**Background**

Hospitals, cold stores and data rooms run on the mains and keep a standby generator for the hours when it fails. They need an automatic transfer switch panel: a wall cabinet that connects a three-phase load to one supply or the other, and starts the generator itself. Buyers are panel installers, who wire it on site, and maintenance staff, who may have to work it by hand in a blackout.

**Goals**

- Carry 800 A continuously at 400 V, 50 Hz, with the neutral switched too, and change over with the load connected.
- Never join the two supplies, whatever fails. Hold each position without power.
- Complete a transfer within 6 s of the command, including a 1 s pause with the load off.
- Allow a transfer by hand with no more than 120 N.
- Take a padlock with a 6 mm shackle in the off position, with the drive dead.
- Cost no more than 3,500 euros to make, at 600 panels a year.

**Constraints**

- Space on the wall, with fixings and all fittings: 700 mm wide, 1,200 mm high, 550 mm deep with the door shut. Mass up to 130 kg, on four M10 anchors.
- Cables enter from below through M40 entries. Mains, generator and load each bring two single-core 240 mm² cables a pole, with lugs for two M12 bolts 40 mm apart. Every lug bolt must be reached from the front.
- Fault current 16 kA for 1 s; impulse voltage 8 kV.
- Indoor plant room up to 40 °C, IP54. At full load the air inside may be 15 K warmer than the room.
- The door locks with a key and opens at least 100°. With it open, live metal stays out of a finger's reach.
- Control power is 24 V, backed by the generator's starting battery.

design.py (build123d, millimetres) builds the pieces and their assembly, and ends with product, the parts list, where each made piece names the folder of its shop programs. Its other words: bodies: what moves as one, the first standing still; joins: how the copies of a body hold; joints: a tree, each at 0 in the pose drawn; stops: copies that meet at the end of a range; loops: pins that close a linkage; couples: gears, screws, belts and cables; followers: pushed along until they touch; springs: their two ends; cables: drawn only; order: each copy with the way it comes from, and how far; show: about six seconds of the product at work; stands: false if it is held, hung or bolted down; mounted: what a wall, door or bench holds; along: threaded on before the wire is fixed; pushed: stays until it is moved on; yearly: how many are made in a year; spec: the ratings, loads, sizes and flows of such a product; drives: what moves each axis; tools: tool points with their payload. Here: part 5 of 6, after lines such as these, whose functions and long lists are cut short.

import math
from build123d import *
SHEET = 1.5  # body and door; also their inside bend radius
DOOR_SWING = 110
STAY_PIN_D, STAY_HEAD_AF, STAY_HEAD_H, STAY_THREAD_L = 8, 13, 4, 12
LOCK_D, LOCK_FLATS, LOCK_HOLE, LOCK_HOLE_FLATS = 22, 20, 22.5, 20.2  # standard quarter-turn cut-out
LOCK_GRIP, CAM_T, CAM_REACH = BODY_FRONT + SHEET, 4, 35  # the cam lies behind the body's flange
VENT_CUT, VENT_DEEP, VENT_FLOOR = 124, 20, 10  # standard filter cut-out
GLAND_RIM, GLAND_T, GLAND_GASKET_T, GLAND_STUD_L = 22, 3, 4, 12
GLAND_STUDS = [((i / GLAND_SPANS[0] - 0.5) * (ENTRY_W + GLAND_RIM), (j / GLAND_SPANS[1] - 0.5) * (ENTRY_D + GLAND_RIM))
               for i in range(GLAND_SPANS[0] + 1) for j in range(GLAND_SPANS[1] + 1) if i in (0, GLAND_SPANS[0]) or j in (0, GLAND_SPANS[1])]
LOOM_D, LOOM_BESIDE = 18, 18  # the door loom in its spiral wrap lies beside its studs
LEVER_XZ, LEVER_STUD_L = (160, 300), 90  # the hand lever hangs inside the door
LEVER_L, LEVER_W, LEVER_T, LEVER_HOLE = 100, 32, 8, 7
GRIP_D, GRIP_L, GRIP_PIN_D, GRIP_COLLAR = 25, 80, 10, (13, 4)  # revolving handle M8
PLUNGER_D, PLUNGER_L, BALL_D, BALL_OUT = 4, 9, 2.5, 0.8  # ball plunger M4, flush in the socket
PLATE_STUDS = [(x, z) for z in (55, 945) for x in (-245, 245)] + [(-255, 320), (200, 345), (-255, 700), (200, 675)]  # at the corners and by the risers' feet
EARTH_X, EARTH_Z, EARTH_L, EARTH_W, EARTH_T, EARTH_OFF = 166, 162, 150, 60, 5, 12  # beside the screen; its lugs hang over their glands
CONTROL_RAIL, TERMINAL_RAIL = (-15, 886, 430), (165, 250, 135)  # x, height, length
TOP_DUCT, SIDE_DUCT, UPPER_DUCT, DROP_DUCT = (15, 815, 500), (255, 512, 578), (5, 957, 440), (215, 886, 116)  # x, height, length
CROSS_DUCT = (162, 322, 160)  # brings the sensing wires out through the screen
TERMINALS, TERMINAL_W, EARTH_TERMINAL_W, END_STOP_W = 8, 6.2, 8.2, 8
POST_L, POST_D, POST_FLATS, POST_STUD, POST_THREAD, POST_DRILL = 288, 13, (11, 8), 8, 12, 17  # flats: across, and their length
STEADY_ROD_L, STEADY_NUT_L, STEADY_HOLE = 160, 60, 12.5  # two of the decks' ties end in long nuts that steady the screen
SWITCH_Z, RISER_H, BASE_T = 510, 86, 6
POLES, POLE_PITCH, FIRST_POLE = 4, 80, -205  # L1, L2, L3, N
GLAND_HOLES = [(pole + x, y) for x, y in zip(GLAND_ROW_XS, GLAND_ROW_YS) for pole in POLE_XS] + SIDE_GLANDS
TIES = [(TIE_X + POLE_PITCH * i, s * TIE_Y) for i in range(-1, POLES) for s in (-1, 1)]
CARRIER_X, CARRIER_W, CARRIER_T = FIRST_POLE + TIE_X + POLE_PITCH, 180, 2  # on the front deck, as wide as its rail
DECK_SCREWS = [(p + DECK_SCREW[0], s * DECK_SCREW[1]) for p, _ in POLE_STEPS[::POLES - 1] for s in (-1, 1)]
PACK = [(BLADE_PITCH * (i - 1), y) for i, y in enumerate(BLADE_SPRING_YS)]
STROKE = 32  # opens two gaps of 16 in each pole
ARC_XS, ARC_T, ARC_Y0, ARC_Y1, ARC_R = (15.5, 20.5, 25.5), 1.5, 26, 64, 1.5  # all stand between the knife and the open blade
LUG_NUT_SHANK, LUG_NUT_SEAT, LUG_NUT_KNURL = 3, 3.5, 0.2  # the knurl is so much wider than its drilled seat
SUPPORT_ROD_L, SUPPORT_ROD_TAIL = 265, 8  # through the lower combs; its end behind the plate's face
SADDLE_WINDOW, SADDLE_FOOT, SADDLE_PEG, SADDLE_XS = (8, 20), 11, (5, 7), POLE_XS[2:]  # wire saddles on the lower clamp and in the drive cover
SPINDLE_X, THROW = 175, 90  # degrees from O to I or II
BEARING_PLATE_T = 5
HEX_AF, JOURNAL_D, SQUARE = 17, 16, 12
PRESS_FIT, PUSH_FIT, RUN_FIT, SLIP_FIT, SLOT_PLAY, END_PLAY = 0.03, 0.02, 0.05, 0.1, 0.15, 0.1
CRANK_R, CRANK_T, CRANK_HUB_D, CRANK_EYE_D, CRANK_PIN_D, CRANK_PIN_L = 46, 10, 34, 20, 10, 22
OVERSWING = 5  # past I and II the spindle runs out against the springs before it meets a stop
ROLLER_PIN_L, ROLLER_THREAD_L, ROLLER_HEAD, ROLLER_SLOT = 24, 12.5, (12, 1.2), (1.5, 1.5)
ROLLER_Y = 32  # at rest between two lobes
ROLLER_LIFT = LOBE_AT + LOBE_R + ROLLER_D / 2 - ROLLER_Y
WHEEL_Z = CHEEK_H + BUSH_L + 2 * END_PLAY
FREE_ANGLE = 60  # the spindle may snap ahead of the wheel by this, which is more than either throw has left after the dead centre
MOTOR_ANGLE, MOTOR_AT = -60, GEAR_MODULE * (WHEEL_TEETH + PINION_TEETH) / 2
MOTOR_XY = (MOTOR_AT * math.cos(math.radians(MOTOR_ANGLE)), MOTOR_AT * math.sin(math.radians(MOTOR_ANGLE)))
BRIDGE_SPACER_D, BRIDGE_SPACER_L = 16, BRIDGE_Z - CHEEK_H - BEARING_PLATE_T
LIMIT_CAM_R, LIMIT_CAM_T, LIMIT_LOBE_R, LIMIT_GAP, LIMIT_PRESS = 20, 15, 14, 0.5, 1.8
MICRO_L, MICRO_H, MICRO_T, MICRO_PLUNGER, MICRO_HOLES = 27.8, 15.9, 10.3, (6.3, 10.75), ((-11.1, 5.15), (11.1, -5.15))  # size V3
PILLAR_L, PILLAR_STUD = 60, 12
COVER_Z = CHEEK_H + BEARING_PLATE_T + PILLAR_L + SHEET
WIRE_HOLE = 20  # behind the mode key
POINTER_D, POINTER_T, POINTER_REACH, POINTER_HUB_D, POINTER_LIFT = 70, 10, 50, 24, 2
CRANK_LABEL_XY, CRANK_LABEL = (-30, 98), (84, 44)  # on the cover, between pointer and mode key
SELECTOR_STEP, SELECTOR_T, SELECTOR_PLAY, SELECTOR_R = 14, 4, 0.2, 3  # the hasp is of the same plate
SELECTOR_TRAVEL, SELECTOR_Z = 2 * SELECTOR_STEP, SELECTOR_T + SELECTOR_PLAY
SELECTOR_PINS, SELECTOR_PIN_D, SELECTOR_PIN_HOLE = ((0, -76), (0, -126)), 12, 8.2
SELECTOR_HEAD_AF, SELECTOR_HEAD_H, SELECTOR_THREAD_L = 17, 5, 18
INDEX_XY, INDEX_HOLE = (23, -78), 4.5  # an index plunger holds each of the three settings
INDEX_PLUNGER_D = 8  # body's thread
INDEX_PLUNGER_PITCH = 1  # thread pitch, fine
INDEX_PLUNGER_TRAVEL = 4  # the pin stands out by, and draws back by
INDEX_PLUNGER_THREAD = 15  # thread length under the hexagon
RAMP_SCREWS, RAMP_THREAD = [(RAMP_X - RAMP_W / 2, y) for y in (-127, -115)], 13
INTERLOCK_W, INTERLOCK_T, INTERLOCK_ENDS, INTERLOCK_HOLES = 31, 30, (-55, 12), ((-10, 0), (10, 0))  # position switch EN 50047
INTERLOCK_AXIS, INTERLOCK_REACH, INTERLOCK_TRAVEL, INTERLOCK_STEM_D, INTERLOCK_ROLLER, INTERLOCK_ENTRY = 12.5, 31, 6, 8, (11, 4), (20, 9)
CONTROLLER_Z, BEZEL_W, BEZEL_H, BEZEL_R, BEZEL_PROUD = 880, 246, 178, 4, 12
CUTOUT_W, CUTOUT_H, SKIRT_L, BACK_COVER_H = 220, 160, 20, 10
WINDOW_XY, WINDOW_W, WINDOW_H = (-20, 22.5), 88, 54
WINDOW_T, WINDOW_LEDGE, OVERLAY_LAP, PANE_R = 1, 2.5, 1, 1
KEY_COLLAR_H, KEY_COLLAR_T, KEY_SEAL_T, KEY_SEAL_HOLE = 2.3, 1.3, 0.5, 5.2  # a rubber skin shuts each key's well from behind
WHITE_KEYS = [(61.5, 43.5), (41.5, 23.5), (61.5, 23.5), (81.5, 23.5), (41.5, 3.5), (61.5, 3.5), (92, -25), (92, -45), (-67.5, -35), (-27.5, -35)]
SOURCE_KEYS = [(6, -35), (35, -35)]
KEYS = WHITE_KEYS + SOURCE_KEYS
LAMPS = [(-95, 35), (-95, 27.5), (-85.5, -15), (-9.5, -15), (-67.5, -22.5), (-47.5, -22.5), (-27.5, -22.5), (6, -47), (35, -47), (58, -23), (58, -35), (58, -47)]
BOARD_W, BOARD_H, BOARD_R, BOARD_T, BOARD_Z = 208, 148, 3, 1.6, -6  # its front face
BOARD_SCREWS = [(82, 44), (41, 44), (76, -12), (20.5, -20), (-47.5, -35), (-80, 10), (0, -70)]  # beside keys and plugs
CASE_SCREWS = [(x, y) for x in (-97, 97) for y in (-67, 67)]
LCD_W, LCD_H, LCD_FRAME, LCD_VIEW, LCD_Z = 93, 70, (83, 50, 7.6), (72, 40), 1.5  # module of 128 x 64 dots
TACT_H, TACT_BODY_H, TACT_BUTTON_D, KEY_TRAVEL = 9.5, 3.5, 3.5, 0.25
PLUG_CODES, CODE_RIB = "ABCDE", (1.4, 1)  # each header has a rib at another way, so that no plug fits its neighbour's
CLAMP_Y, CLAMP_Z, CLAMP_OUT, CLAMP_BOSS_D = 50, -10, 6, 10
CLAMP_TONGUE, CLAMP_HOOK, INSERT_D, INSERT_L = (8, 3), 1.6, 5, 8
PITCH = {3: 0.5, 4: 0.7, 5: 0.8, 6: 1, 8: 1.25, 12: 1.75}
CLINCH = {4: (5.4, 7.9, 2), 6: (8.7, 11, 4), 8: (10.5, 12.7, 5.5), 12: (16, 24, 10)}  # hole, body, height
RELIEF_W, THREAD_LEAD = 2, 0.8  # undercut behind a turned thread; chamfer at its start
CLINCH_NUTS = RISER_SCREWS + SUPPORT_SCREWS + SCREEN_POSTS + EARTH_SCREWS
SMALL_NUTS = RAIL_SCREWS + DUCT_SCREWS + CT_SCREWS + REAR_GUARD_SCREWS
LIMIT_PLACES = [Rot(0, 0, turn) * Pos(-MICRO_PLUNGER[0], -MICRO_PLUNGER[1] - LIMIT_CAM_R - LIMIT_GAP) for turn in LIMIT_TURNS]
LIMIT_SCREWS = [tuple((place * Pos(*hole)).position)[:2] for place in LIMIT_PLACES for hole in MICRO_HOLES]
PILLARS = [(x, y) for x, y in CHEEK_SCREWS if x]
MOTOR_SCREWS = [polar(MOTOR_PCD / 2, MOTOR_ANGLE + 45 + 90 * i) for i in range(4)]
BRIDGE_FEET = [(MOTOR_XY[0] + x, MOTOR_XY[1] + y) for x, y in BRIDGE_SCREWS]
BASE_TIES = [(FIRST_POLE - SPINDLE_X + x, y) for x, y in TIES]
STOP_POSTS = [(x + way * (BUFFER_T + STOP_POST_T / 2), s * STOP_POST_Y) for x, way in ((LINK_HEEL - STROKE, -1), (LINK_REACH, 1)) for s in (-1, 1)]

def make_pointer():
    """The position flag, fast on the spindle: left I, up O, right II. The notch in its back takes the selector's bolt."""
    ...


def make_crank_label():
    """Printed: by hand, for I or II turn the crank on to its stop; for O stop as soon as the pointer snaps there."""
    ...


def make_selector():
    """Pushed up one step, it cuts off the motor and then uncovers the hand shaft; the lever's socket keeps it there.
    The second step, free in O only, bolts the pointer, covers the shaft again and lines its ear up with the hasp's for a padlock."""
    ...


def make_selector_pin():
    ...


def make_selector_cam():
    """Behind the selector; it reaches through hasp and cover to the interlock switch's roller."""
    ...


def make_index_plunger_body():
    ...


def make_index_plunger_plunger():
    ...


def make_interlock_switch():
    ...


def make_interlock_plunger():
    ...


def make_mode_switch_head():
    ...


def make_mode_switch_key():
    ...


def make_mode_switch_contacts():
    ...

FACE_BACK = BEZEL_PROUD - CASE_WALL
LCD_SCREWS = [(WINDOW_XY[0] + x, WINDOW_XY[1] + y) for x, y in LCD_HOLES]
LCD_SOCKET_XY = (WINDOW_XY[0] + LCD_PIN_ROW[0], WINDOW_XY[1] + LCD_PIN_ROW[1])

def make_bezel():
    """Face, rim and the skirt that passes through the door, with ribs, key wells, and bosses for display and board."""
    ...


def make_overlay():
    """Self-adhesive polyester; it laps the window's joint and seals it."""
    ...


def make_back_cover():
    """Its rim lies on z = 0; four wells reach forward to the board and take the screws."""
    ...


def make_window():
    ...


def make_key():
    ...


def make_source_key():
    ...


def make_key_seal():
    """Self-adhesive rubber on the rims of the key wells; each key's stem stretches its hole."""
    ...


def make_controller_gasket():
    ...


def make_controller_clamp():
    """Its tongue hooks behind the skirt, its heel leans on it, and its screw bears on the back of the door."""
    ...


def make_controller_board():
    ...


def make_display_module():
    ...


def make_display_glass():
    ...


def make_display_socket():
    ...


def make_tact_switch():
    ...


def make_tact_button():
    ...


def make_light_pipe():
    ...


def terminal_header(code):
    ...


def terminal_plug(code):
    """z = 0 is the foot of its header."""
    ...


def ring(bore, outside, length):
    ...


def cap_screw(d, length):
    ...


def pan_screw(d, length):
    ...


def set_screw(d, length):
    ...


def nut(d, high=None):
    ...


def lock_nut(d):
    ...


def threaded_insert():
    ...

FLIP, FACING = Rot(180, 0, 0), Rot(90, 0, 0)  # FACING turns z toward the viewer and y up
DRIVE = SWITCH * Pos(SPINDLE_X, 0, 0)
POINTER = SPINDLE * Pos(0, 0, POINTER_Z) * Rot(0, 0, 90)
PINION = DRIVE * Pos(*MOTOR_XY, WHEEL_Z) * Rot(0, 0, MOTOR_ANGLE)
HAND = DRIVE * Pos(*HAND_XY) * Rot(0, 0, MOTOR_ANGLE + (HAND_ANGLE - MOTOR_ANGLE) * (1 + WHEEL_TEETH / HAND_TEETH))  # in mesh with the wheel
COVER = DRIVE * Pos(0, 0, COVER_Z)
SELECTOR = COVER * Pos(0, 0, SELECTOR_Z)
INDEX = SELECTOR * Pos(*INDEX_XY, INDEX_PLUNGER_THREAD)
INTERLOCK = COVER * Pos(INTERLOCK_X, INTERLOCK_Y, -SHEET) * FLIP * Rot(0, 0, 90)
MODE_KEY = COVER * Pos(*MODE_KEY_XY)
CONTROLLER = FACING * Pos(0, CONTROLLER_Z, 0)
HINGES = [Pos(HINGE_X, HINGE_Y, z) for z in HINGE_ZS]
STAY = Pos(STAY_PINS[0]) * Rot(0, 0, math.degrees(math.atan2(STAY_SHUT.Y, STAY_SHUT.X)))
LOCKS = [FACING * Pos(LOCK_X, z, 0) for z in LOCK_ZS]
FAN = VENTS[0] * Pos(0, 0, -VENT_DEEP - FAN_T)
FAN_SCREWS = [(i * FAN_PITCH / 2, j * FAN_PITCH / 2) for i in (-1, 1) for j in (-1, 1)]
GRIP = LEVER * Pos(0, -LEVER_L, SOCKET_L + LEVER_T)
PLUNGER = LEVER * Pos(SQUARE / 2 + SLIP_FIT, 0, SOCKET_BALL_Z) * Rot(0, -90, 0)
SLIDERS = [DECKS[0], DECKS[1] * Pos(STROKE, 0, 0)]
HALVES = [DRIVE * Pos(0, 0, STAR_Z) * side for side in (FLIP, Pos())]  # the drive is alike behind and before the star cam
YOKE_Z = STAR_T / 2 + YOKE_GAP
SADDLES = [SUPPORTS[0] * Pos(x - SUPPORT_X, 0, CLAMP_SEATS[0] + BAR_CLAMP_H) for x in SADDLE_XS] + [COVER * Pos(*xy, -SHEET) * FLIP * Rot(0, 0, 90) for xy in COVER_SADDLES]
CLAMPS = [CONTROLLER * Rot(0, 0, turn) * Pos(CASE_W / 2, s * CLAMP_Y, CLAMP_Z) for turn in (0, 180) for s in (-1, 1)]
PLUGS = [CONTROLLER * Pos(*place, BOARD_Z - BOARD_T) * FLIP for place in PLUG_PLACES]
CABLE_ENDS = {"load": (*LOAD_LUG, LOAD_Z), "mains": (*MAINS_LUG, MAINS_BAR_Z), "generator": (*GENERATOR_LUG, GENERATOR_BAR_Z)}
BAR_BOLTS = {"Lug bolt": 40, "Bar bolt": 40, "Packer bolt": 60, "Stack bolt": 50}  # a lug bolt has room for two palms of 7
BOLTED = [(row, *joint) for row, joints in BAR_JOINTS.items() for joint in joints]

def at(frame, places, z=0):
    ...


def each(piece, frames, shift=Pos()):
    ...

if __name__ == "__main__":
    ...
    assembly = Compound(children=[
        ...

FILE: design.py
        COVER * Pos(*CRANK_LABEL_XY) * make_crank_label(),  # Crank label-1
        SELECTOR * make_selector(),  # Selector-1
        *each(make_selector_pin(), at(COVER, SELECTOR_PINS, SELECTOR_T)),  # Selector pin
        *each(lock_nut(8), at(COVER, SELECTOR_PINS, -SHEET), FLIP),  # Selector nut
        SELECTOR * make_selector_cam(),  # Selector cam-1
        *each(cap_screw(4, 14), at(SELECTOR, RAMP_SCREWS, SELECTOR_T)),  # Selector screw
        INDEX * make_index_plunger_body(),  # Index plunger-1
        INDEX * make_index_plunger_plunger(),  # Index pin-1
        SELECTOR * Pos(*INDEX_XY, SELECTOR_T) * nut(INDEX_PLUNGER_D, INDEX_PLUNGER_D / 2),  # Index nut-1
        INTERLOCK * make_interlock_switch(),  # Interlock switch-1
        INTERLOCK * make_interlock_plunger(),  # Interlock plunger-1
        *each(cap_screw(4, 35), at(INTERLOCK, INTERLOCK_HOLES, INTERLOCK_T)),  # Interlock screw
        *each(pan_screw(6, 12), at(DRIVE, PILLARS, COVER_Z)),  # Cover screw
        POINTER * make_pointer(),  # Pointer-1
        POINTER * Pos((RUN_FIT - SQUARE) / 2 - 8, 0, POINTER_T / 2) * Rot(0, -90, 0) * set_screw(5, 8),  # Pointer screw-1
        MODE_KEY * make_mode_switch_head(),  # Mode switch head-1
        MODE_KEY * Rot(0, 0, 45) * make_mode_switch_key(),  # Mode switch key-1
        MODE_KEY * Pos(0, 0, -SHEET) * FLIP * ring(22, 28.6, 5),  # Mode switch nut-1
        MODE_KEY * make_mode_switch_contacts(),  # Mode switch contacts-1
        CONTROLLER * make_bezel(),  # Bezel-1
        CONTROLLER * make_controller_gasket(),  # Controller gasket-1
        CONTROLLER * Pos(*WINDOW_XY, BEZEL_PROUD - WINDOW_T) * make_window(),  # Window-1
        CONTROLLER * Pos(0, 0, BEZEL_PROUD) * make_overlay(),  # Overlay-1
        *each(make_key(), at(CONTROLLER, WHITE_KEYS, FACE_BACK)),  # Key
        *each(make_source_key(), at(CONTROLLER, SOURCE_KEYS, FACE_BACK)),  # Source key
        CONTROLLER * Pos(0, 0, FACE_BACK - KEY_COLLAR_H - KEY_SEAL_T) * make_key_seal(),  # Key seal-1
        *each(make_light_pipe(), at(CONTROLLER, LAMPS, BEZEL_PROUD)),  # Light pipe
        CONTROLLER * Pos(*WINDOW_XY, LCD_Z) * make_display_module(),  # Display module-1
        CONTROLLER * Pos(*WINDOW_XY, LCD_Z + LCD_FRAME[2]) * make_display_glass(),  # Display glass-1
        *each(pan_screw(2.2, 6.5), at(CONTROLLER, LCD_SCREWS, LCD_Z - BOARD_T), FLIP),  # Display screw
        CONTROLLER * Pos(0, 0, BOARD_Z - BOARD_T) * make_controller_board(),  # Controller board-1
        *each(make_tact_switch(), at(CONTROLLER, KEYS, BOARD_Z)),  # Tact switch
        *each(make_tact_button(), at(CONTROLLER, KEYS, BOARD_Z)),  # Tact button
        CONTROLLER * Pos(*LCD_SOCKET_XY, BOARD_Z) * make_display_socket(),  # Display socket-1
        PLUGS[0] * terminal_header("A"),  # Terminal header A-1
        PLUGS[1] * terminal_header("B"),  # Terminal header B-1
        PLUGS[2] * terminal_header("C"),  # Terminal header C-1
        PLUGS[3] * terminal_header("D"),  # Terminal header D-1
        PLUGS[4] * terminal_header("E"),  # Terminal header E-1
        PLUGS[0] * terminal_plug("A"),  # Terminal plug A-1
        PLUGS[1] * terminal_plug("B"),  # Terminal plug B-1
        PLUGS[2] * terminal_plug("C"),  # Terminal plug C-1
        PLUGS[3] * terminal_plug("D"),  # Terminal plug D-1
        PLUGS[4] * terminal_plug("E"),  # Terminal plug E-1
        *each(pan_screw(2.9, 9.5), at(CONTROLLER, BOARD_SCREWS, BOARD_Z - BOARD_T), FLIP),  # Board screw
        CONTROLLER * Pos(0, 0, -SKIRT_L) * make_back_cover(),  # Back cover-1
        *each(pan_screw(2.9, 13), at(CONTROLLER, CASE_SCREWS, BOARD_Z - BOARD_T - 2), FLIP),  # Case screw
        *each(make_controller_clamp(), CLAMPS),  # Controller clamp
        *each(threaded_insert(), CLAMPS, Pos(CLAMP_OUT, 0)),  # Clamp insert
        *each(pan_screw(4, 20), CLAMPS, Pos(CLAMP_OUT, 0, -CLAMP_Z - SHEET - 20) * FLIP),  # Clamp screw
    ])


# ---- Product

FRONT, BACK, LEFT, RIGHT, UP, DOWN = [0, -1, 0], [0, 1, 0], [-1, 0, 0], [1, 0, 0], [0, 0, 1], [0, 0, -1]


def spot(frame, x=0, y=0, z=0):
    return [round(v, 3) for v in (frame * Pos(x, y, z)).position]


def copies(name, first, last=None):
    """Copies 1 to first of a piece, or first to last."""
    return [f"{name}-{i}" for i in (range(first, last + 1) if last else range(1, first + 1))]


def tapped(d, places, z0, z1, male=False, pitch=None):
    return [{"male": male, "d": d, "pitch": pitch or PITCH[d], "from": [x, y, z0], "to": [x, y, z1]} for x, y in places]


def made(material, finish, *names, **more):
    return {name: {"folder": name.lower().replace(" ", "_"), "material": material, "finish": finish, **more} for name in names}


def standard(size, *names):
    return {name: {"bought": size} for name in names}


def unit(sold_as, material, finish, grams, **more):
    return {"bought": sold_as, "material": material, "finish": finish, "grams": grams, **more}


AXIS = [(0, 0)]
GREY = "#cbc9c6 paint"  # RAL 7035 powder
QUARTER_TURN = "quarter-turn cabinet lock 22 mm, double-bit 5, cam 35"
VENT = "cabinet filter vent 150, cut-out 124, IP54"
AXIAL_FAN = "axial fan with brushless motor 120 x 120 x 38, 24 V 7 W, 160 m3/h"
GEAR_MOTOR = "DC planetary gear motor 56 x 154, 139:1, 24 V 2.2 A, 21.6 rpm, 13.9 N m"
BALL_PLUNGER = "ball plunger M4 x 9, slot, steel, 4 to 9 N"
INDEX_PLUNGER = "index plunger M8x1, pin 4, travel 4, no rest position"
POSITION_SWITCH = "limit switch EN 50047, 31 wide, roller plunger, 2 NC with forced opening, 24 V DC 6 A"
REVOLVING = f"revolving handle {GRIP_D} x {GRIP_L}, stud M8 x {LEVER_T}"
MICROSWITCH = "snap-action microswitch V3, plunger, 16 A 250 V, tabs 4.8"
KEY_SWITCH = "auto-hand key switch 22 mm, maintained, 2 NO, 10 A"
DISPLAY = "graphic LCD module 128 x 64 dots, 93 x 70, 5 V 0.1 A, with pin header"
TACT = "tactile switch 6 x 6 x 9.5, surface mount, 3.5 N"
PLUG_BLOCK = "pluggable terminal block 8-way, pitch 5.08, 12 A, with upright header"
HEADERS, CODED_PLUGS = ([f"Terminal {part} {code}" for code in PLUG_CODES] for part in ("header", "plug"))
DUCT_NAMES = ("Top duct", "Side duct", "Upper duct", "Drop duct", "Cross duct")

PIECES = {
    **made("steel DC01", GREY, "Body", "Roof", "Floor", "Door", "Door stiffener"),
    **made("stainless steel 304", GREY, "Hinge leaf", "Hinge fork"),
    **made("mild steel S235", GREY, "Stay bracket", "Bracket boss"),
    **made("free-cutting steel 11SMnPb30", "zinc steel", "Stay pin", threads=tapped(6, AXIS, -RELIEF_W, -STAY_THREAD_L, True)),
    **made("free-cutting steel 11SMnPb30", "zinc steel", "Selector pin", threads=tapped(8, AXIS, -RELIEF_W, -SELECTOR_THREAD_L, True)),
    **made("free-cutting steel 11SMnPb30", "zinc steel", "Hinge pin", "Link sleeve", "Yoke collar"),
    **made("foam", "black foam", "Door gasket", "Gland gasket", "Controller gasket"),
    **made("rubber EPDM", "black rubber", "Key seal"),
    **made("rubber PU", "#d9822b rubber", "Buffer"),
    **made("PET", "#e2c32a plastic", "Warning sign", "Crank label"),
    **made("aluminium 5052-H32", "aluminium", "Gland plate", "Arrester carrier"),
    **made("mild steel S235", "zinc steel", "Wall bracket", "Door stay", "Spring yoke"),
    **made("mild steel S235", "zinc steel", "Bearing plate", threads=tapped(6, BRIDGE_FEET, BEARING_PLATE_T, 0)),
    **made("mild steel S235", "zinc steel", "Switch base", threads=tapped(6, BASE_TIES, 0, -BASE_T) + tapped(3, LIMIT_SCREWS, 0, -BASE_T)),
    **made("structural steel S355", "zinc steel", "Hand lever", "Lever socket", "Stop post", "Selector"),
    **made("galvanised steel DX51D", "zinc steel", "Mounting plate", "Riser", "Drive cheek", "Rear guard"),
    **made("PC V0", "clear", "Screen"),
    **made("acrylic", "clear", "Window"),
    **made("PET", "#1b1b19 plastic", "Overlay"),
    **made("aluminium 6061-T6", "aluminium", "Screen post", threads=tapped(6, AXIS, 0, -POST_STUD, True) + tapped(6, AXIS, POST_L, POST_L - POST_THREAD)),
    **made("copper ETP", "tin", "Load bar", "Mains bar", "Generator bar", "Rear link bar", "Front link bar", "Bar packer", "Earth bar", "Earth strap"),
    **made("copper ETP", "silver", "Fixed contact", "Contact blade"),
    **made("GPO-3 laminate", "#a3302a plastic", "Bar support", "Bar spacer", "Bar clamp"),
    **made("BMC", "#e4e2da plastic", "Deck shell"),
    **made("steel DC01", "zinc steel", "Arc plate"),
    **made("G10 laminate", "#9fae6a plastic", "Spine"),
    **made("PBT-GF30 V0", "black plastic", "Blade cage"),
    **made("spring steel", "blackened steel", "Contact spring", "Main spring"),
    **made("steel C45", "blackened steel", "Crank", "Drive dog", "Slotted link", "Gear wheel", "Pinion", "Hand pinion", "Stop block"),
    **made("alloy steel 42CrMo4", "blackened steel", "Spindle", "Hand shaft", "Star cam", "Roller outer ring"),
    **made("phosphor bronze", "bronze", "Roller inner ring", "Pinion bridge"),
    **made("steel C45", "blackened steel", "Roller pin", threads=tapped(8, AXIS, ROLLER_PIN_L - ROLLER_THREAD_L, ROLLER_PIN_L, True)),
    **made("acetal (POM)", "white plastic", "Limit cam"),
    **made("steel DC01", "#8494a6 paint", "Drive cover"),
    **made("structural steel S355", "#8494a6 paint", "Hasp"),
    **made("aluminium 6061-T6", "aluminium", "Selector cam"),
    **made("aluminium 6061-T6", "#c8201c paint", "Pointer"),
    **made("PC-ABS V0", "#1b1b19 plastic", "Bezel", "Back cover", "Controller clamp"),
    **made("PC-ABS V0", "white plastic", "Key"),
    **made("PC-ABS V0", "#b8321f plastic", "Source key"),
    **made("FR4", "green", "Controller board"),
    "Lock housing": unit(QUARTER_TURN, "zinc", "chrome", 39, threads=tapped(LOCK_D, AXIS, -SHEET, -20, True, 1.5)),
    "Lock insert": unit(QUARTER_TURN, "zinc", "chrome", 17, threads=tapped(5, AXIS, -LOCK_GRIP - CAM_T, 8 - LOCK_GRIP)),
    "Lock nut": unit(QUARTER_TURN, "steel", "zinc steel", 10, threads=tapped(LOCK_D, AXIS, 0, 5, pitch=1.5)),
    "Lock cam": unit(QUARTER_TURN, "steel", "zinc steel", 21),
    "Lock seal": unit(QUARTER_TURN, "rubber EPDM", "black rubber", 0.15),
    "Vent frame": unit(VENT, "ABS V0", "#c4c4c0 plastic", 62, threads=tapped(4, FAN_SCREWS, -VENT_DEEP, VENT_FLOOR - VENT_DEEP)),  # the screws form these threads
    "Vent gasket": unit(VENT, "foam", "black foam", 0.6),
    "Filter mat": unit(VENT, "felt", "grey felt", 6),
    "Vent grille": unit(VENT, "ABS V0", "#c4c4c0 plastic", 78),
    "Fan frame": unit(AXIAL_FAN, "PBT-GF30 V0", "black plastic", 130),
    "Fan rotor": unit(AXIAL_FAN, "steel hub with pa6 blades", "dark grey plastic", 150),
    "Fan guard": unit("wire finger guard 120", "steel", "chrome", 45),
    "Grommet": unit(f"rubber grommet, blind, for a 40 mm hole, 40 x 32, {GLAND_T} mm panel", "rubber", "black rubber", 8.4, flexible=True),
    "Gland stud": unit(f"weld stud M6 x {GLAND_STUD_L}, ISO 13918 PT, steel 4.8, copper plated", "mild steel S235", "copper plated steel", 2.4, threads=tapped(6, AXIS, 2, GLAND_STUD_L, True)),
    **dict.fromkeys(("Earth stud", "Loom stud"),
                    unit("wide-flange weld stud M6 x 16, flange 16", "mild steel S235", "copper plated steel", 4.5, threads=tapped(6, AXIS, 2, 16, True))),
    "Lever stud": unit(f"wide-flange weld stud M6 x {LEVER_STUD_L}, flange 16", "mild steel S235", "copper plated steel", 12, threads=tapped(6, AXIS, 2, LEVER_STUD_L, True)),
    "Strap stud": unit("wide-flange earthing weld stud M8 x 16, flange 20", "mild steel S235", "copper plated steel", 7.5, threads=tapped(8, AXIS, 2, 16, True)),
    "Plate stud": unit("wide-flange weld stud M8 x 40, flange 20", "mild steel S235", "copper plated steel", 15, threads=tapped(8, AXIS, 2, 40, True)),
    "Ball plunger": unit(BALL_PLUNGER, "steel", "blackened steel", 0.6, threads=tapped(PLUNGER_D, AXIS, 0, -PLUNGER_L, True)),
    "Plunger ball": unit(BALL_PLUNGER, "bearing steel 100Cr6", "bright steel", 0.06),
    "Index plunger": unit(INDEX_PLUNGER, "zinc steel", "zinc steel", 6, threads=tapped(INDEX_PLUNGER_D, AXIS, -INDEX_PLUNGER_PITCH, -INDEX_PLUNGER_THREAD, True, INDEX_PLUNGER_PITCH)),
    "Index pin": unit(INDEX_PLUNGER, "steel pin, blackened, with a pa6 knob", "black plastic", 6),
    "Index nut": unit("thin nut ISO 8675 M8 x 1, steel", "steel", "zinc steel", 3, threads=tapped(INDEX_PLUNGER_D, AXIS, 0, INDEX_PLUNGER_D / 2, pitch=INDEX_PLUNGER_PITCH)),
    "Interlock switch": unit(POSITION_SWITCH, "PA6-GF30 V0", "dark grey plastic", 95),
    "Interlock plunger": unit(POSITION_SWITCH, "steel", "bright steel", 13),
    "Grip pin": unit(REVOLVING, "steel", "zinc steel", 52, threads=tapped(8, AXIS, 0, -LEVER_T, True)),
    "Grip": unit(REVOLVING, "pa6", "black plastic", 35),
    "Plate spacer": unit("spacer sleeve 9 x 20 x 19, steel", "steel", "zinc steel", 38),
    "Bridge spacer": unit(f"spacer sleeve 6.6 x {BRIDGE_SPACER_D} x {BRIDGE_SPACER_L:g}, steel", "steel", "zinc steel", 31),
    "Steady nut": unit(f"hexagon spacer M6 x {STEADY_NUT_L}, tapped through, 10 across flats, steel", "steel", "zinc steel", 29, threads=tapped(6, AXIS, 0, STEADY_NUT_L)),
    "Earth spacer": unit(f"spacer sleeve 6.6 x 16 x {EARTH_OFF}, brass", "brass", "brass", 17),
    "Toothed washer": unit("serrated lock washer DIN 6798 A M6, pressed flat", "steel", "zinc steel", 0.35),
    "Earth bar nut": unit("self-clinching nut M8 for a 10.5 hole, steel", "steel", "zinc steel", 3.5, threads=tapped(8, AXIS, CLINCH[8][2], -0.9)),
    "Lug nut": unit("press-in busbar nut M12, class 8, knurled shank for a 16 hole, steel", "steel", "zinc steel", 29, threads=tapped(12, AXIS, CLINCH[12][2], -LUG_NUT_SHANK)),
    "Strap washer": unit("conical washer DIN 6796 M8, 8.4 x 18 x 2, pulled flat", "steel", "zinc steel", 3.1),
    **dict.fromkeys(("Screen washer", "Support washer"), unit("large washer ISO 7093 M6, 6.4 x 18 x 1.6", "steel", "zinc steel", 2.8)),
    **dict.fromkeys(("Conical washer", "Lug washer"), unit("conical washer DIN 6796 M12, 13 x 29 x 3, pulled flat", "steel", "zinc steel", 12.4)),
    "Sensing washer": unit("conical washer DIN 6796 M5, 5.3 x 11 x 1.2, pulled flat", "steel", "zinc steel", 0.7),
    "Roller shim": unit("shim ring 8 x 12 x 1.5", "steel", "steel", 0.7),
    "Earth ring": unit("tubular crimp lug M6, 2.5 to 6 mm2, uninsulated", "copper, tinned", "tin", 2),
    "Sensing ring": unit("tubular crimp lug M5, 4 to 6 mm2, uninsulated", "copper, tinned", "tin", 1.3),
    "Loom clip": unit(f"nylon loom clip {LOOM_D} mm for an M6 stud", "pa6", "black plastic", 2),
    "Control rail": unit(f"DIN rail 35 x 7.5, slotted, {CONTROL_RAIL[2]} long", "steel", "zinc steel", 142),
    "Terminal rail": unit(f"DIN rail 35 x 7.5, slotted, {TERMINAL_RAIL[2]} long", "steel", "zinc steel", 44),
    "Arrester rail": unit(f"DIN rail 35 x 7.5, slotted, {CARRIER_W} long", "steel", "zinc steel", 59),
    **{name + part: unit(f"slotted wiring duct 25 x 40, {length} long", "PVC", "grey plastic", round(grams * length))
       for name, (_, _, length) in zip(DUCT_NAMES, (TOP_DUCT, SIDE_DUCT, UPPER_DUCT, DROP_DUCT, CROSS_DUCT)) for part, grams in (("", 0.15), (" lid", 0.06))},
    **{name: unit(f"nylon snap bush for a {WIRE_HOLE} mm hole, {panel} mm panel", "pa6", "black plastic", 1.3) for name, panel in (("Wire bush", BASE_T), ("Front wire bush", BEARING_PLATE_T))},
    "Wire saddle": unit("nylon push-in wire saddle 8 x 15, ribbed peg for a 5 mm hole", "pa6", "white plastic", 1.4),
    "Control breaker": unit("circuit breaker 4-pole C6 400 V, 25 kA", "PA6-GF30 V0", "white plastic", 400),
    "Battery breaker": unit("circuit breaker 2-pole C6 60 V DC", "PA6-GF30 V0", "white plastic", 200),
    "Motor breaker": unit("circuit breaker 1-pole C2 60 V DC", "PA6-GF30 V0", "white plastic", 100),
    "Battery diode": unit("modular decoupling diode 60 V 10 A, for DIN rail", "PA6-GF30 V0", "grey plastic", 60),
    "Surge arrester": unit("modular surge arrester type 2, 3-pole + N, 275 V, protection level 1.5 kV, with built-in back-up fuses 25 kA, flags and double terminals, four modules",
                           "PA6-GF30 V0", "#c0281e plastic", 475),
    "Power supply": unit("DIN rail power supply with decoupling diode, adjustable, 230 V to 24 V 3.8 A 92 W", "PA6-GF30 V0", "grey plastic", 270),
    "Motor relay": unit("modular changeover relay 16 A, coil 24 V DC", "PA6-GF30 V0", "#3c62a8 plastic", 70),
    "Thermostat": unit("rail thermostat 0 to 60 C, 230 V 10 A, closes when warm", "PA6-GF30 V0", "light grey plastic", 50),
    "Terminal": unit("feed-through screw terminal 4 mm2, 800 V 32 A, for DIN rail", "PA6-GF30 V0", "grey plastic", 8.7),
    "Earth terminal": unit("protective earth screw terminal 6 mm2, for DIN rail", "PA6-GF30 V0", "#8db600 plastic", 21),
    "Shorting block": unit("current transformer test terminal block 6-way, 6 mm2, with shorting slides and a star bridge, for DIN rail", "PA6-GF30 V0", "grey plastic", 110),
    "End stop": unit("end clip for DIN rail 35", "PA6", "dark grey plastic", 7),
    "Current transformer": unit("current transformer 800/5, window 40.5 x 10.5, with feet", "PC V0 with iron and copper", "black plastic", 360),
    "Bush": unit("flanged sintered bush 16 x 22 x 16, flange 28 x 3", "sintered bronze SINT-A50, oil-soaked", "bronze", 23.6),
    "Cover pillar": unit(f"male-female hexagon standoff M6 x {PILLAR_L} + {PILLAR_STUD}, 10 across flats, steel", "steel", "zinc steel", 40,
                         threads=tapped(6, AXIS, 0, -PILLAR_STUD, True) + tapped(6, AXIS, PILLAR_L, PILLAR_L - POST_THREAD)),
    "Limit switch": unit(MICROSWITCH, "pbt", "black plastic", 6.1),
    "Limit plunger": unit(MICROSWITCH, "pbt", "red plastic", 0.1),
    "Gear motor": unit(GEAR_MOTOR, "steel and zinc", "steel", 1700, threads=tapped(5, MOTOR_SCREWS, 0, -10)),
    "Motor shaft": unit(GEAR_MOTOR, "steel C45", "steel", 35.3),
    "Parallel key": unit("parallel key DIN6885 A 4 x 4 x 20, steel C45", "steel C45", "bright steel", 2.4),
    "Crank pin": unit(f"hardened dowel pin {CRANK_PIN_D} m6 x {CRANK_PIN_L}, steel, ISO 8734", "bearing steel 100Cr6", "bright steel", 13.4),
    "Mode switch head": unit(KEY_SWITCH, "pa6", "black plastic", 12, threads=tapped(22, AXIS, -SHEET, -16, True, 1.5)),
    "Mode switch key": unit(KEY_SWITCH, "zinc alloy", "chrome", 24),
    "Mode switch nut": unit(KEY_SWITCH, "pa6", "grey plastic", 2.5, threads=tapped(22, AXIS, 0, 5, pitch=1.5)),
    "Mode switch contacts": unit(KEY_SWITCH, "pa6", "grey plastic", 31),
    "Light pipe": unit("press-fit light pipe 3 x 16, ring barbs for a 3 mm hole", "PC", "#d8dcd8 plastic", 0.15),
    "Display module": unit(DISPLAY, "glass-filled epoxy board", "#6f6d62 paint", 33),
    "Display glass": unit(DISPLAY, "glass and acrylic light guide", "#a9a784 plastic", 36),
    "Tact switch": unit(TACT, "pa6", "black plastic", 0.25),
    "Tact button": unit(TACT, "pom", "grey plastic", 0.1),
    "Display socket": unit("pin socket 1 x 20, pitch 2.54, low profile", "PBT-GF30 V0", "black plastic", 1),
    **{name: unit(f"{PLUG_BLOCK}, coded {name[-1]}", "PA6 V0", "green plastic", grams) for names, grams in ((HEADERS, 3.5), (CODED_PLUGS, 13)) for name in names},
    **standard("DIN6799 4", "Hinge clip"),
    **standard("DIN315 M6", "Wing nut"),
    **standard("ISO7040 M6", "Stay nut", "Link nut"),
    **standard("ISO7040 M8", "Roller nut", "Selector nut"),
    **standard(f"INSERT M4x{INSERT_L}", "Clamp insert"),
    **standard("CLINCH M4", "Small clinch nut"),
    **standard("CLINCH M6", "Clinch nut", "Riser nut", "Cheek nut"),
    **standard("STUD M4x8", "Carrier stud"),
    **standard("ISO4032 M4", "Deck nut", "Carrier nut"),
    **standard("ISO4032 M6", "Gland nut", "Earth nut", "Bond nut", "Loom nut", "Support nut"),
    **standard("ISO4032 M8", "Strap nut", "Plate nut"),
    **standard("ISO4032 M12", "Bar nut"),
    **standard("ISO7089 M4", "Cage washer", "Carrier washer"),
    **standard("ISO7089 M6", "Tie washer", "Link washer", "Gland washer"),
    **standard("ISO7089 M8", "Plate washer"),
    **standard("ISO7089 M16", "Spring seat"),
    **standard("ISO4017 M8x16", "Bracket bolt"),
    **standard("ISO4017 M8x20", "Strap bolt"),
    **{name: {"bought": f"ISO4017 M12x{length}"} for name, length in BAR_BOLTS.items()},
    **standard("ISO4026 M5x6", "Pinion screw"),
    **standard("ISO4026 M5x8", "Hand pinion screw", "Pointer screw"),
    **standard("ISO4762 M3x14", "Limit screw"),
    **standard("ISO4762 M4x14", "Selector screw"),
    **standard("ISO4762 M4x20", "Cage screw", "Deck screw"),
    **standard("ISO4762 M4x35", "Interlock screw"),
    **standard("ISO4762 M4x50", "Fan screw"),
    **standard("ISO4762 M5x14", "Motor screw"),
    **standard("ISO4762 M6x10", "Riser screw"),
    **standard("ISO4762 M6x12", "Stop block screw"),
    **standard("ISO4762 M6x14", "Bond screw", "Base screw", "Cheek screw", "Bearing plate screw"),
    **standard("ISO4762 M6x25", "Link screw", "Earth bar screw"),
    **standard("ISO4762 M6x35", "Bridge screw"),
    **standard("ISO4762 M6x80", "Upper support screw"),
    **standard("ISO4762 M6x150", "Tie screw"),
    **standard(f"ROD M6x{STEADY_ROD_L}", "Tie rod"),
    **standard(f"ROD M6x{SUPPORT_ROD_L}", "Support rod"),
    **standard("ISO7045 M4x6", "Rail screw", "Duct screw"),
    **standard("ISO7045 M4x8", "Transformer screw", "Guard screw"),
    **standard("ISO7045 M4x20", "Clamp screw"),
    **standard("ISO7045 M5x8", "Lock screw"),
    **standard("ISO7045 M5x12", "Sensing screw"),
    **standard("ISO7045 M6x12", "Screen screw", "Cover screw"),
    **standard("TAPPING 2.2x6.5", "Display screw"),
    **standard("TAPPING 2.9x9.5", "Board screw"),
    **standard("TAPPING 2.9x13", "Case screw"),
}

KEY_CAPS = copies("Key", len(WHITE_KEYS)) + copies("Source key", len(SOURCE_KEYS))
SOURCES, YOKES, POSITIONS = ("mains contacts", "generator contacts"), ("lower", "upper"), ("I", "O", "II")
RAIL_ROWS = ([*copies("Control breaker", 2), *copies("Power supply", 2), "Battery breaker-1", "Battery diode-1", "Thermostat-1", "Motor breaker-1", *copies("Motor relay", 2)],
             [*copies("Terminal", TERMINALS), *copies("Earth terminal", 2), "Shorting block-1"], ["Earth terminal-3", *copies("Surge arrester", 2), "Earth terminal-4"])
LUG_BARS = [c for name in CABLE_ENDS for c in copies(f"{name.title()} bar", POLES)]
CLAMP_SADDLES, DRIVE_SADDLES = copies("Wire saddle", len(SADDLE_XS)), copies("Wire saddle", len(SADDLE_XS) + 1, len(SADDLES))
HEADER_COPIES, PLUG_COPIES = ([f"{name}-1" for name in names] for names in (HEADERS, CODED_PLUGS))
PLATE_NUTS = copies("Clinch nut", len(CLINCH_NUTS)) + copies("Small clinch nut", len(SMALL_NUTS))
CHEEK_NUTS = copies("Cheek nut", 4, 9), copies("Cheek nut", 3) + copies("Cheek nut", 10, 12)


def share(name, count, i):
    """The i-th run of count copies, from 0."""
    return copies(name, i * count + 1, (i + 1) * count)

BODIES = {
    "cabinet": ["Body-1"],
    "door": ["Door-1", "Door gasket-1", "Warning sign-1", *copies("Door stiffener", 2), *copies("Hinge fork", 3), *copies("Hinge pin", 3), *copies("Hinge clip", 3),
             *copies("Lock housing", 2), *copies("Lock seal", 2), *copies("Lock nut", 2), "Earth stud-2", "Earth ring-2", "Toothed washer-2", "Earth nut-2", *[c for name in ("Loom stud", "Loom clip", "Loom nut") for c in copies(name, 2, 3)],
             "Bezel-1", "Overlay-1", "Controller gasket-1", "Window-1", "Display module-1", "Display glass-1", "Controller board-1", "Back cover-1",
             "Stay bracket-1", "Stay pin-1", "Stay nut-1", "Key seal-1", "Display socket-1", *HEADER_COPIES, *PLUG_COPIES,
             "Lever stud-1", "Lever socket-1", "Hand lever-1", "Ball plunger-1", "Grip pin-1", "Wing nut-1",
             *copies("Light pipe", len(LAMPS)), *copies("Tact switch", len(KEYS)), *copies("Board screw", len(BOARD_SCREWS)),
             *[c for name in ("Display screw", "Case screw", "Controller clamp", "Clamp insert", "Clamp screw") for c in copies(name, 4)]],
    "stay": ["Door stay-1"],
    **{f"{side} lock": [f"Lock insert-{i}", f"Lock cam-{i}", f"Lock screw-{i}"] for i, side in enumerate(YOKES, 1)},
    **{f"key {i}": [cap, f"Tact button-{i}"] for i, cap in enumerate(KEY_CAPS, 1)},
    "fan": ["Fan rotor-1"],
    "pinion": ["Motor shaft-1", "Parallel key-1", "Pinion-1", "Pinion screw-1"],
    "wheel": ["Gear wheel-1", "Bush-3"],
    "hand shaft": ["Hand shaft-1", "Hand pinion-1", "Hand pinion screw-1"],
    "spindle": ["Spindle-1", "Limit cam-1", "Star cam-1", "Drive dog-1", "Pointer-1", "Pointer screw-1",
                *copies("Link sleeve", 2), *copies("Crank", 2), *copies("Yoke collar", 2), *copies("Crank pin", 3)],
    # Each blade floats on its spring, and sinks 0.5 onto the spine as it leaves the knives
    **{source: [f"Spine-{i + 1}", f"Slotted link-{i + 1}", *share("Cage washer", 4 * POLES, i), *share("Cage screw", 4 * POLES, i),
                *[c for name in ("Link screw", "Link washer", "Link nut") for c in share(name, 2, i)],
                *[c for name in ("Contact blade", "Contact spring") for c in share(name, 2 * POLES * len(PACK), i)], *share("Blade cage", 2 * POLES, i)] for i, source in enumerate(SOURCES)},
    **{f"{side} yoke": [f"{name}-{i}" for name in ("Spring yoke", "Roller pin", "Roller inner ring", "Roller shim", "Roller nut", "Spring seat")] for i, side in enumerate(YOKES, 1)},
    **{f"{side} roller": [f"Roller outer ring-{i}"] for i, side in enumerate(YOKES, 1)},
    **{f"limit {position}": [f"Limit plunger-{i}"] for i, position in enumerate(POSITIONS, 1)},
    "mode key": ["Mode switch key-1"],
    "selector": ["Selector-1", "Selector cam-1", *copies("Selector screw", 2), "Index plunger-1", "Index nut-1"],
    "index pin": ["Index pin-1"],
    "interlock": ["Interlock plunger-1"],
    "grip": ["Grip-1"],
    "detent ball": ["Plunger ball-1"],
}

JOINS = [
    *[[c, "Body-1", "weld"] for c in ["Roof-1", "Floor-1", *copies("Hinge leaf", 3), *copies("Bracket boss", 4)]],  # MAG, ground flush outside; 309L wire at the stainless hinges
    *[[c, "Body-1", "weld"] for c in [*copies("Plate stud", len(PLATE_STUDS)), "Earth stud-1", "Strap stud-1", "Loom stud-1"]],  # stud welds
    *[[c, "Floor-1", "weld"] for c in copies("Gland stud", len(GLAND_STUDS))], ["Stay bracket-2", "Roof-1", "weld"],  # stud and spot welds
    *[[c, "Door-1", "weld"] for c in [*copies("Door stiffener", 2), *copies("Hinge fork", 3), "Stay bracket-1", "Earth stud-2", "Lever stud-1", *copies("Loom stud", 2, 3)]],  # spot, MAG and stud welds
    ["Lever socket-1", "Hand lever-1", "weld"], ["Hasp-1", "Drive cover-1", "weld"],  # a fillet all round; spot welds
    *[[c, f"Stop post-{i + 1}", "glue"] for i in range(len(STOP_POSTS)) for c in share("Buffer", 2, i)],
    ["Door gasket-1", "Door-1", "glue"], ["Warning sign-1", "Door-1", "glue"], ["Crank label-1", "Drive cover-1", "glue"], ["Window-1", "Bezel-1", "glue"], ["Overlay-1", "Bezel-1", "glue"], ["Key seal-1", "Bezel-1", "glue"],
    *[[c, "Body-1", "snap"] for c in copies("Vent frame", 2)],
    *[[c, "Mounting plate-1", "press"] for c in PLATE_NUTS], ["Earth bar nut-1", "Earth bar-1", "press"],
    *[[c, bar, "press"] for i, bar in enumerate(LUG_BARS) for c in share("Lug nut", 2, i)],
    *[[c, "Arrester carrier-1", "press"] for c in copies("Carrier stud", 2)],
    *[[c, f"Riser-{i + 1}", "press"] for i in range(2) for c in share("Riser nut", 2, i)],
    *[[c, f"Drive cheek-{i}", "press"] for i, nuts in enumerate(CHEEK_NUTS, 1) for c in nuts],
    *[[c, rail, "clamp"] for i, rail in enumerate(("Control rail-1", "Terminal rail-1", "Arrester rail-1")) for c in share("End stop", 2, i)],
    ["Mode switch contacts-1", "Mode switch head-1", "snap"],
    ["Bush-1", "Switch base-1", "press"], ["Bush-2", "Bearing plate-1", "press"], ["Bush-3", "Gear wheel-1", "press"],
    ["Bush-4", "Switch base-1", "press"], ["Bush-5", "Bearing plate-1", "press"],
    ["Wire bush-1", "Switch base-1", "snap"], ["Front wire bush-1", "Bearing plate-1", "snap"],
    *[[c, "Bar clamp-1", "press"] for c in CLAMP_SADDLES],
    *[[c, "Drive cover-1", "press"] for c in DRIVE_SADDLES],
    ["Crank pin-1", "Crank-1", "press"], ["Crank pin-2", "Crank-2", "press"], ["Crank pin-3", "Drive dog-1", "press"],
    *[[c, "Bezel-1", "press"] for c in copies("Light pipe", len(LAMPS))],
    *[[cap, f"Tact button-{i}", "press"] for i, cap in enumerate(KEY_CAPS, 1)],
    *[[c, "Controller board-1", "solder"] for c in [*copies("Tact switch", len(KEYS)), *HEADER_COPIES, "Display socket-1"]],
    *[[f"Controller clamp-{i}", f"Clamp insert-{i}", "overmould"] for i in range(1, 5)],
]


def joint(name, kind, on, place, axis, travel=None, moves=None, **more):
    return {"name": name, "type": kind, "on": on, "moves": moves or name, "at": place, "axis": axis, **({"range": travel} if travel else {}), **more}


TRANSFER_ENDS = [-OVERSWING, 2 * THROW + OVERSWING]
JOINTS = [
    joint("door", "hinge", "cabinet", spot(HINGES[1]), UP, [0, DOOR_SWING], after={"lower lock": 90, "upper lock": 90}, holds_by="hand"),
    joint("stay", "hinge", "door", spot(STAY), UP),
    *[joint(f"{side} lock", "hinge", "door", spot(lock), FRONT, [0, 90], holds_by=[f"Lock housing-{i}", f"Lock insert-{i}"]) for i, (side, lock) in enumerate(zip(YOKES, LOCKS), 1)],
    joint("transfer", "hinge", "cabinet", spot(DRIVE, z=WHEEL_Z), BACK, TRANSFER_ENDS, moves="wheel"),  # the spindle's range; a limit switch stops the wheel at the last snap
    joint("pinion", "hinge", "cabinet", spot(PINION), BACK),
    joint("hand shaft", "hinge", "cabinet", spot(HAND, z=WHEEL_Z), BACK),
    joint("snap", "hinge", "wheel", spot(DRIVE, z=WHEEL_Z), BACK, [0, FREE_ANGLE], moves="spindle"),  # the springs throw the spindle ahead of the wheel
    joint(SOURCES[0], "slide", "cabinet", spot(SLIDERS[0]), RIGHT, [0, STROKE]),
    joint(SOURCES[1], "slide", "cabinet", spot(SLIDERS[1]), LEFT, [0, STROKE]),
    *[joint(f"{side} yoke", "slide", "cabinet", spot(half, 0, ROLLER_Y, YOKE_Z), way, [0, ROLLER_LIFT + 0.5]) for side, half, way in zip(YOKES, HALVES, (DOWN, UP))],
    *[joint(f"{side} roller", "hinge", f"{side} yoke", spot(half, 0, ROLLER_Y), BACK) for side, half in zip(YOKES, HALVES)],
    *[joint(f"limit {position}", "slide", "cabinet", spot(DRIVE * place, *MICRO_PLUNGER, MICRO_T / 2), way, [-press, 2.2 - press])
      for position, place, way, press in zip(POSITIONS, LIMIT_PLACES, (DOWN, LEFT, UP), (LIMIT_PRESS, 0, 0))],
    joint("mode key", "hinge", "cabinet", spot(MODE_KEY), BACK, [0, 90], holds_by=["Mode switch head-1", "Mode switch key-1"]),
    joint("selector", "slide", "cabinet", spot(SELECTOR, *SELECTOR_PINS[0]), UP, [0, SELECTOR_TRAVEL],
          after={"transfer": THROW, "index pin": INDEX_PLUNGER_TRAVEL}, holds_by=["Index pin-1", "Hasp-1"]),  # its first step is free in I and II as well
    joint("index pin", "slide", "selector", spot(INDEX), FRONT, [0, INDEX_PLUNGER_TRAVEL]),
    joint("interlock", "slide", "cabinet", spot(INTERLOCK, 0, INTERLOCK_ENDS[1], INTERLOCK_AXIS), RIGHT, [0, INTERLOCK_TRAVEL]),
    joint("grip", "hinge", "door", spot(GRIP), BACK),
    joint("detent ball", "slide", "door", spot(PLUNGER), LEFT, [0, BALL_OUT]),
    joint("fan", "hinge", "cabinet", spot(FAN), RIGHT),
    *[joint(f"key {i}", "slide", "door", spot(CONTROLLER, *place), BACK, [0, KEY_TRAVEL]) for i, place in enumerate(KEYS, 1)],
]


def put(names, way=None, travel=None, **more):
    step = {"put": [names] if isinstance(names, str) else names, **more}
    return {**step, "from": way, "travel": travel or 60} if way else step


def aside(name, *steps):
    return {"group": name, "steps": list(steps)}


def joint_pieces(row):
    """Of a row of bar joints: the washers under the heads, the bolts, the washers under the nuts, the nuts."""
    numbers = [i for i, (name, *_) in enumerate(BOLTED, 1) if name == row]
    kinds = [kind for _, kind, *_ in BOLTED]
    bolts = [f"{kinds[i - 1]}-{kinds[:i].count(kinds[i - 1])}" for i in numbers]
    return [f"Conical washer-{2 * i - 1}" for i in numbers], bolts, [f"Conical washer-{2 * i}" for i in numbers], [f"Bar nut-{i}" for i in numbers]


def bolt_up(row):
    """On the bench, the bolts from behind."""
    return [put(names, way, travel) for names, way, travel in zip(joint_pieces(row), (BACK, BACK, FRONT, FRONT), (100, 150, 100, 100))]


def nutted(name):
    """The four bars of a row, each with its two lug nuts."""
    return [f"@{bar.lower()}" for bar in copies(name, POLES)]


def behind_selector(name, count, hidden, travel):
    """From the front; one copy lies 280 behind the selector's foot, and comes in below it."""
    last = f"{name}-{hidden}"
    return [put([c for c in copies(name, count) if c != last], FRONT, travel), put(last, path=[[0, -220, 0], [0, 0, -25], [0, 220 - travel, 0]])]


def fill_rail(i):
    return [put(name, RIGHT, 450) for name in (f"End stop-{2 * i + 1}", *RAIL_ROWS[i], f"End stop-{2 * i + 2}")]  # they clip on from the front


def build_deck(i):
    slider = [put(f"Spine-{i + 1}")]
    for side, way in enumerate((FRONT, BACK), 2 * i):
        slider += [put(share("Contact blade", POLES * len(PACK), side)[k::len(PACK)], way) for k in range(len(PACK))]
        slider += [put(share("Contact spring", POLES * len(PACK), side), way), put(share("Blade cage", POLES, side), way)]
        slider += [put(share(name, 2 * POLES, side), way) for name in ("Cage washer", "Cage screw")]
    slider += [put(f"Slotted link-{i + 1}", (BACK, FRONT)[i]), put(share("Link screw", 2, i), (BACK, FRONT)[i])]
    slider += [put(share(name, 2, i), (FRONT, BACK)[i]) for name in ("Link washer", "Link nut")]
    bars = ([*[put(bar, FRONT) for bar in nutted("Mains bar")], *bolt_up("mains bar"), put(copies("Rear link bar", POLES), FRONT, 150), *bolt_up("rear link")],
            [put(copies("Bar packer", POLES), FRONT), *[put(bar, FRONT) for bar in nutted("Generator bar")], *bolt_up("generator bar"), put(copies("Front link bar", POLES), FRONT, 200), *bolt_up("front link")])[i]
    plates = share("Arc plate", 2 * POLES * len(ARC_XS), i)  # the slider is laid in open, and pushed shut for the arc plates
    chambers = ([put("@slider 1", path=[[STROKE, 0, 0], [0, -100, 0]]), put(plates, FRONT, 100)],
                [put("@slider 2", FRONT, 100), put(plates, FRONT, 100, aside={c: [-STROKE, 0, 0] for c in BODIES[SOURCES[1]]})])[i]
    return [aside(f"slider {i + 1}", *slider),
            aside(f"deck {i + 1}", put(f"Deck shell-{2 * i + 1}"),
                  put(share("Fixed contact", 2 * POLES, i), FRONT), *chambers,
                  put(f"Deck shell-{2 * i + 2}", FRONT), put(share("Deck screw", len(DECK_SCREWS), i), FRONT), put(share("Deck nut", len(DECK_SCREWS), i), BACK),
                  *[put(share(name, POLES, i), FRONT) for name in ("Sensing ring", "Sensing washer", "Sensing screw")], *bars)]


def build_yoke(i):
    near, far = (BACK, FRONT) if i == 2 else (FRONT, BACK)
    return aside(f"yoke {i}", put(f"Spring yoke-{i}"), put(f"Roller shim-{i}", near), put(f"Roller inner ring-{i}", near), put(f"Roller outer ring-{i}", near),
                 put(f"Roller pin-{i}", near), put(f"Roller nut-{i}", far))


KEY_SIDE = [MOTOR_XY[0] / MOTOR_AT, 0, MOTOR_XY[1] / MOTOR_AT]
HAND_SIDE = list(Plane(HAND).x_dir)
STACK = joint_pieces("stack")
# Contacts, cams, rollers, gears and the pinion bridge are greased. Screws of decks and drive that have no lock nut or conical washer are set with threadlocker.
ORDER = [
    put("Body-1"), put("Roof-1", UP), put("Floor-1", DOWN), put(copies("Hinge leaf", 3), FRONT), put(copies("Plate stud", len(PLATE_STUDS)) + copies("Bracket boss", 4), FRONT, 450),
    put(copies("Gland stud", len(GLAND_STUDS)), UP), put("Stay bracket-2", DOWN), put(["Earth stud-1", "Strap stud-1", "Loom stud-1"], LEFT),
    put(copies("Wall bracket", 4), BACK), put(copies("Bracket bolt", 4), BACK),
    aside("gland plate", put("Gland plate-1"), put(copies("Grommet", len(GLAND_HOLES)), UP)), put(copies("Gland washer", len(GLAND_STUDS)), UP),
    *[put(name, path=[[0, 0, 14], [0, -20, 0], [0, 0, 26], [0, -450, 0]]) for name in ("Gland gasket-1", "@gland plate")], put(copies("Gland nut", len(GLAND_STUDS)), UP),
    *[aside(bar.lower(), put(bar), put(share("Lug nut", 2, i), BACK)) for i, bar in enumerate(LUG_BARS)],
    aside("arresters", put("Arrester carrier-1"), put(copies("Carrier stud", 2), BACK), put("Arrester rail-1", FRONT),
          put(copies("Carrier washer", 2), FRONT), put(copies("Carrier nut", 2), FRONT), *fill_rail(2)),
    *build_deck(0), *build_deck(1), build_yoke(1), build_yoke(2),
    aside("rear crank", put("Crank-1"), put("Crank pin-1", BACK)),
    aside("front crank", put("Crank-2"), put("Crank pin-2", FRONT)),
    aside("dog", put("Drive dog-1"), put("Crank pin-3", BACK)),
    aside("wheel", put("Gear wheel-1"), put("Bush-3", BACK)),
    aside("motor plate", put("Bearing plate-1"), put(["Bush-2", "Bush-5"], BACK), put("Front wire bush-1", FRONT), put(copies("Stop block", 2), BACK), put(copies("Stop block screw", 4), FRONT),
          put(["Gear motor-1", "Motor shaft-1"], BACK), put(copies("Motor screw", 4), FRONT),
          put("Parallel key-1", KEY_SIDE), put("Pinion-1", FRONT), put("Pinion screw-1", KEY_SIDE, 100),
          put(copies("Bridge spacer", 2), FRONT), put("Pinion bridge-1", FRONT), put(copies("Bridge screw", 2), FRONT)),
    aside("index plunger", put(["Index plunger-1", "Index pin-1"]), put("Index nut-1", BACK)),
    aside("selector", put("Selector-1"), put("Selector cam-1", BACK), put(copies("Selector screw", 2), FRONT), put("@index plunger", FRONT)),
    aside("drive cover", put("Drive cover-1"), put("Hasp-1", FRONT), put("Crank label-1", FRONT), put(["Mode switch head-1", "Mode switch key-1"], FRONT), put("Mode switch nut-1", BACK, 200), put("Mode switch contacts-1", BACK, 200),
          put("@selector", FRONT), put(copies("Selector pin", 2), FRONT), put(copies("Selector nut", 2), BACK, 200),
          put(["Interlock switch-1", "Interlock plunger-1"], BACK, 200), put(copies("Interlock screw", 2), BACK, 200),
          put(DRIVE_SADDLES, BACK, 200)),
    *[aside(f"post {i + 1}", put(f"Stop post-{i + 1}"), put(share("Buffer", 2, i), RIGHT if x < 0 else LEFT)) for i, (x, _) in enumerate(STOP_POSTS)],
    *[aside(f"riser {i + 1}", put(f"Riser-{i + 1}"), put(share("Riser nut", 2, i), BACK, 20)) for i in range(2)],
    *[aside(f"cheek {i}", put(f"Drive cheek-{i}"), put(nuts[:3], FRONT, 20), put(nuts[3:], BACK, 20)) for i, nuts in enumerate(CHEEK_NUTS, 1)],
    aside("switch", put("Switch base-1"), put(["Bush-1", "Bush-4", "Wire bush-1"], FRONT), put("@riser 1", BACK), put("@riser 2", BACK), put(copies("Base screw", 4), FRONT),
          put("Spindle-1", FRONT), put("Limit cam-1", FRONT, 250),
          *[put([f"Limit switch-{i}", f"Limit plunger-{i}"], path=[[5 * v for v in way], [0, -250, 0]]) for i, way in enumerate((DOWN, LEFT, UP), 1)],
          put(copies("Limit screw", 6), FRONT, 250),
          *[put(name, FRONT, 300) for name in ("Link sleeve-1", "@deck 1", "@rear crank", "Yoke collar-1", "@yoke 1", "Star cam-1", "@yoke 2", "Yoke collar-2", "@front crank", "Link sleeve-2", "Bar spacer-2", "@deck 2")],
          put("@arresters", FRONT, 100), put(copies("Tie washer", len(TIES)), FRONT, 100), put(copies("Tie screw", len(TIES) - 2) + copies("Tie rod", 2), FRONT, 250),
          put(copies("Steady nut", 2), FRONT, 100), *[put(f"@post {i + 1}", FRONT, 250) for i in range(len(STOP_POSTS))], put("Hand shaft-1", FRONT, 250),
          *[put(name, way, 150) for i, way in ((1, DOWN), (2, UP)) for name in (f"Spring seat-{i}", f"Main spring-{i}", f"@cheek {i}")],  # a bar clamp draws the cheeks in against the springs
          put(copies("Cheek screw", 6), BACK, 100), put("@motor plate", FRONT, 300), put(copies("Bearing plate screw", 2) + copies("Cover pillar", 4), FRONT, 100),
          put("@wheel", FRONT, 100), put("@dog", FRONT, 100), put("Hand pinion-1", FRONT, 100), put("Hand pinion screw-1", HAND_SIDE, 30),
          put("@drive cover", FRONT, 250), put(copies("Cover screw", 4), FRONT), put("Pointer-1", FRONT), put("Pointer screw-1", RIGHT, 100)),
    aside("earth bar", put("Earth bar-1"), put("Earth bar nut-1", BACK), *bolt_up("earth"), put("Earth ring-3", FRONT), put("Toothed washer-3", FRONT), put("Bond screw-1", FRONT), put("Bond nut-1", BACK)),
    aside("lower clamp", put("Bar clamp-1"), put(CLAMP_SADDLES, FRONT)),
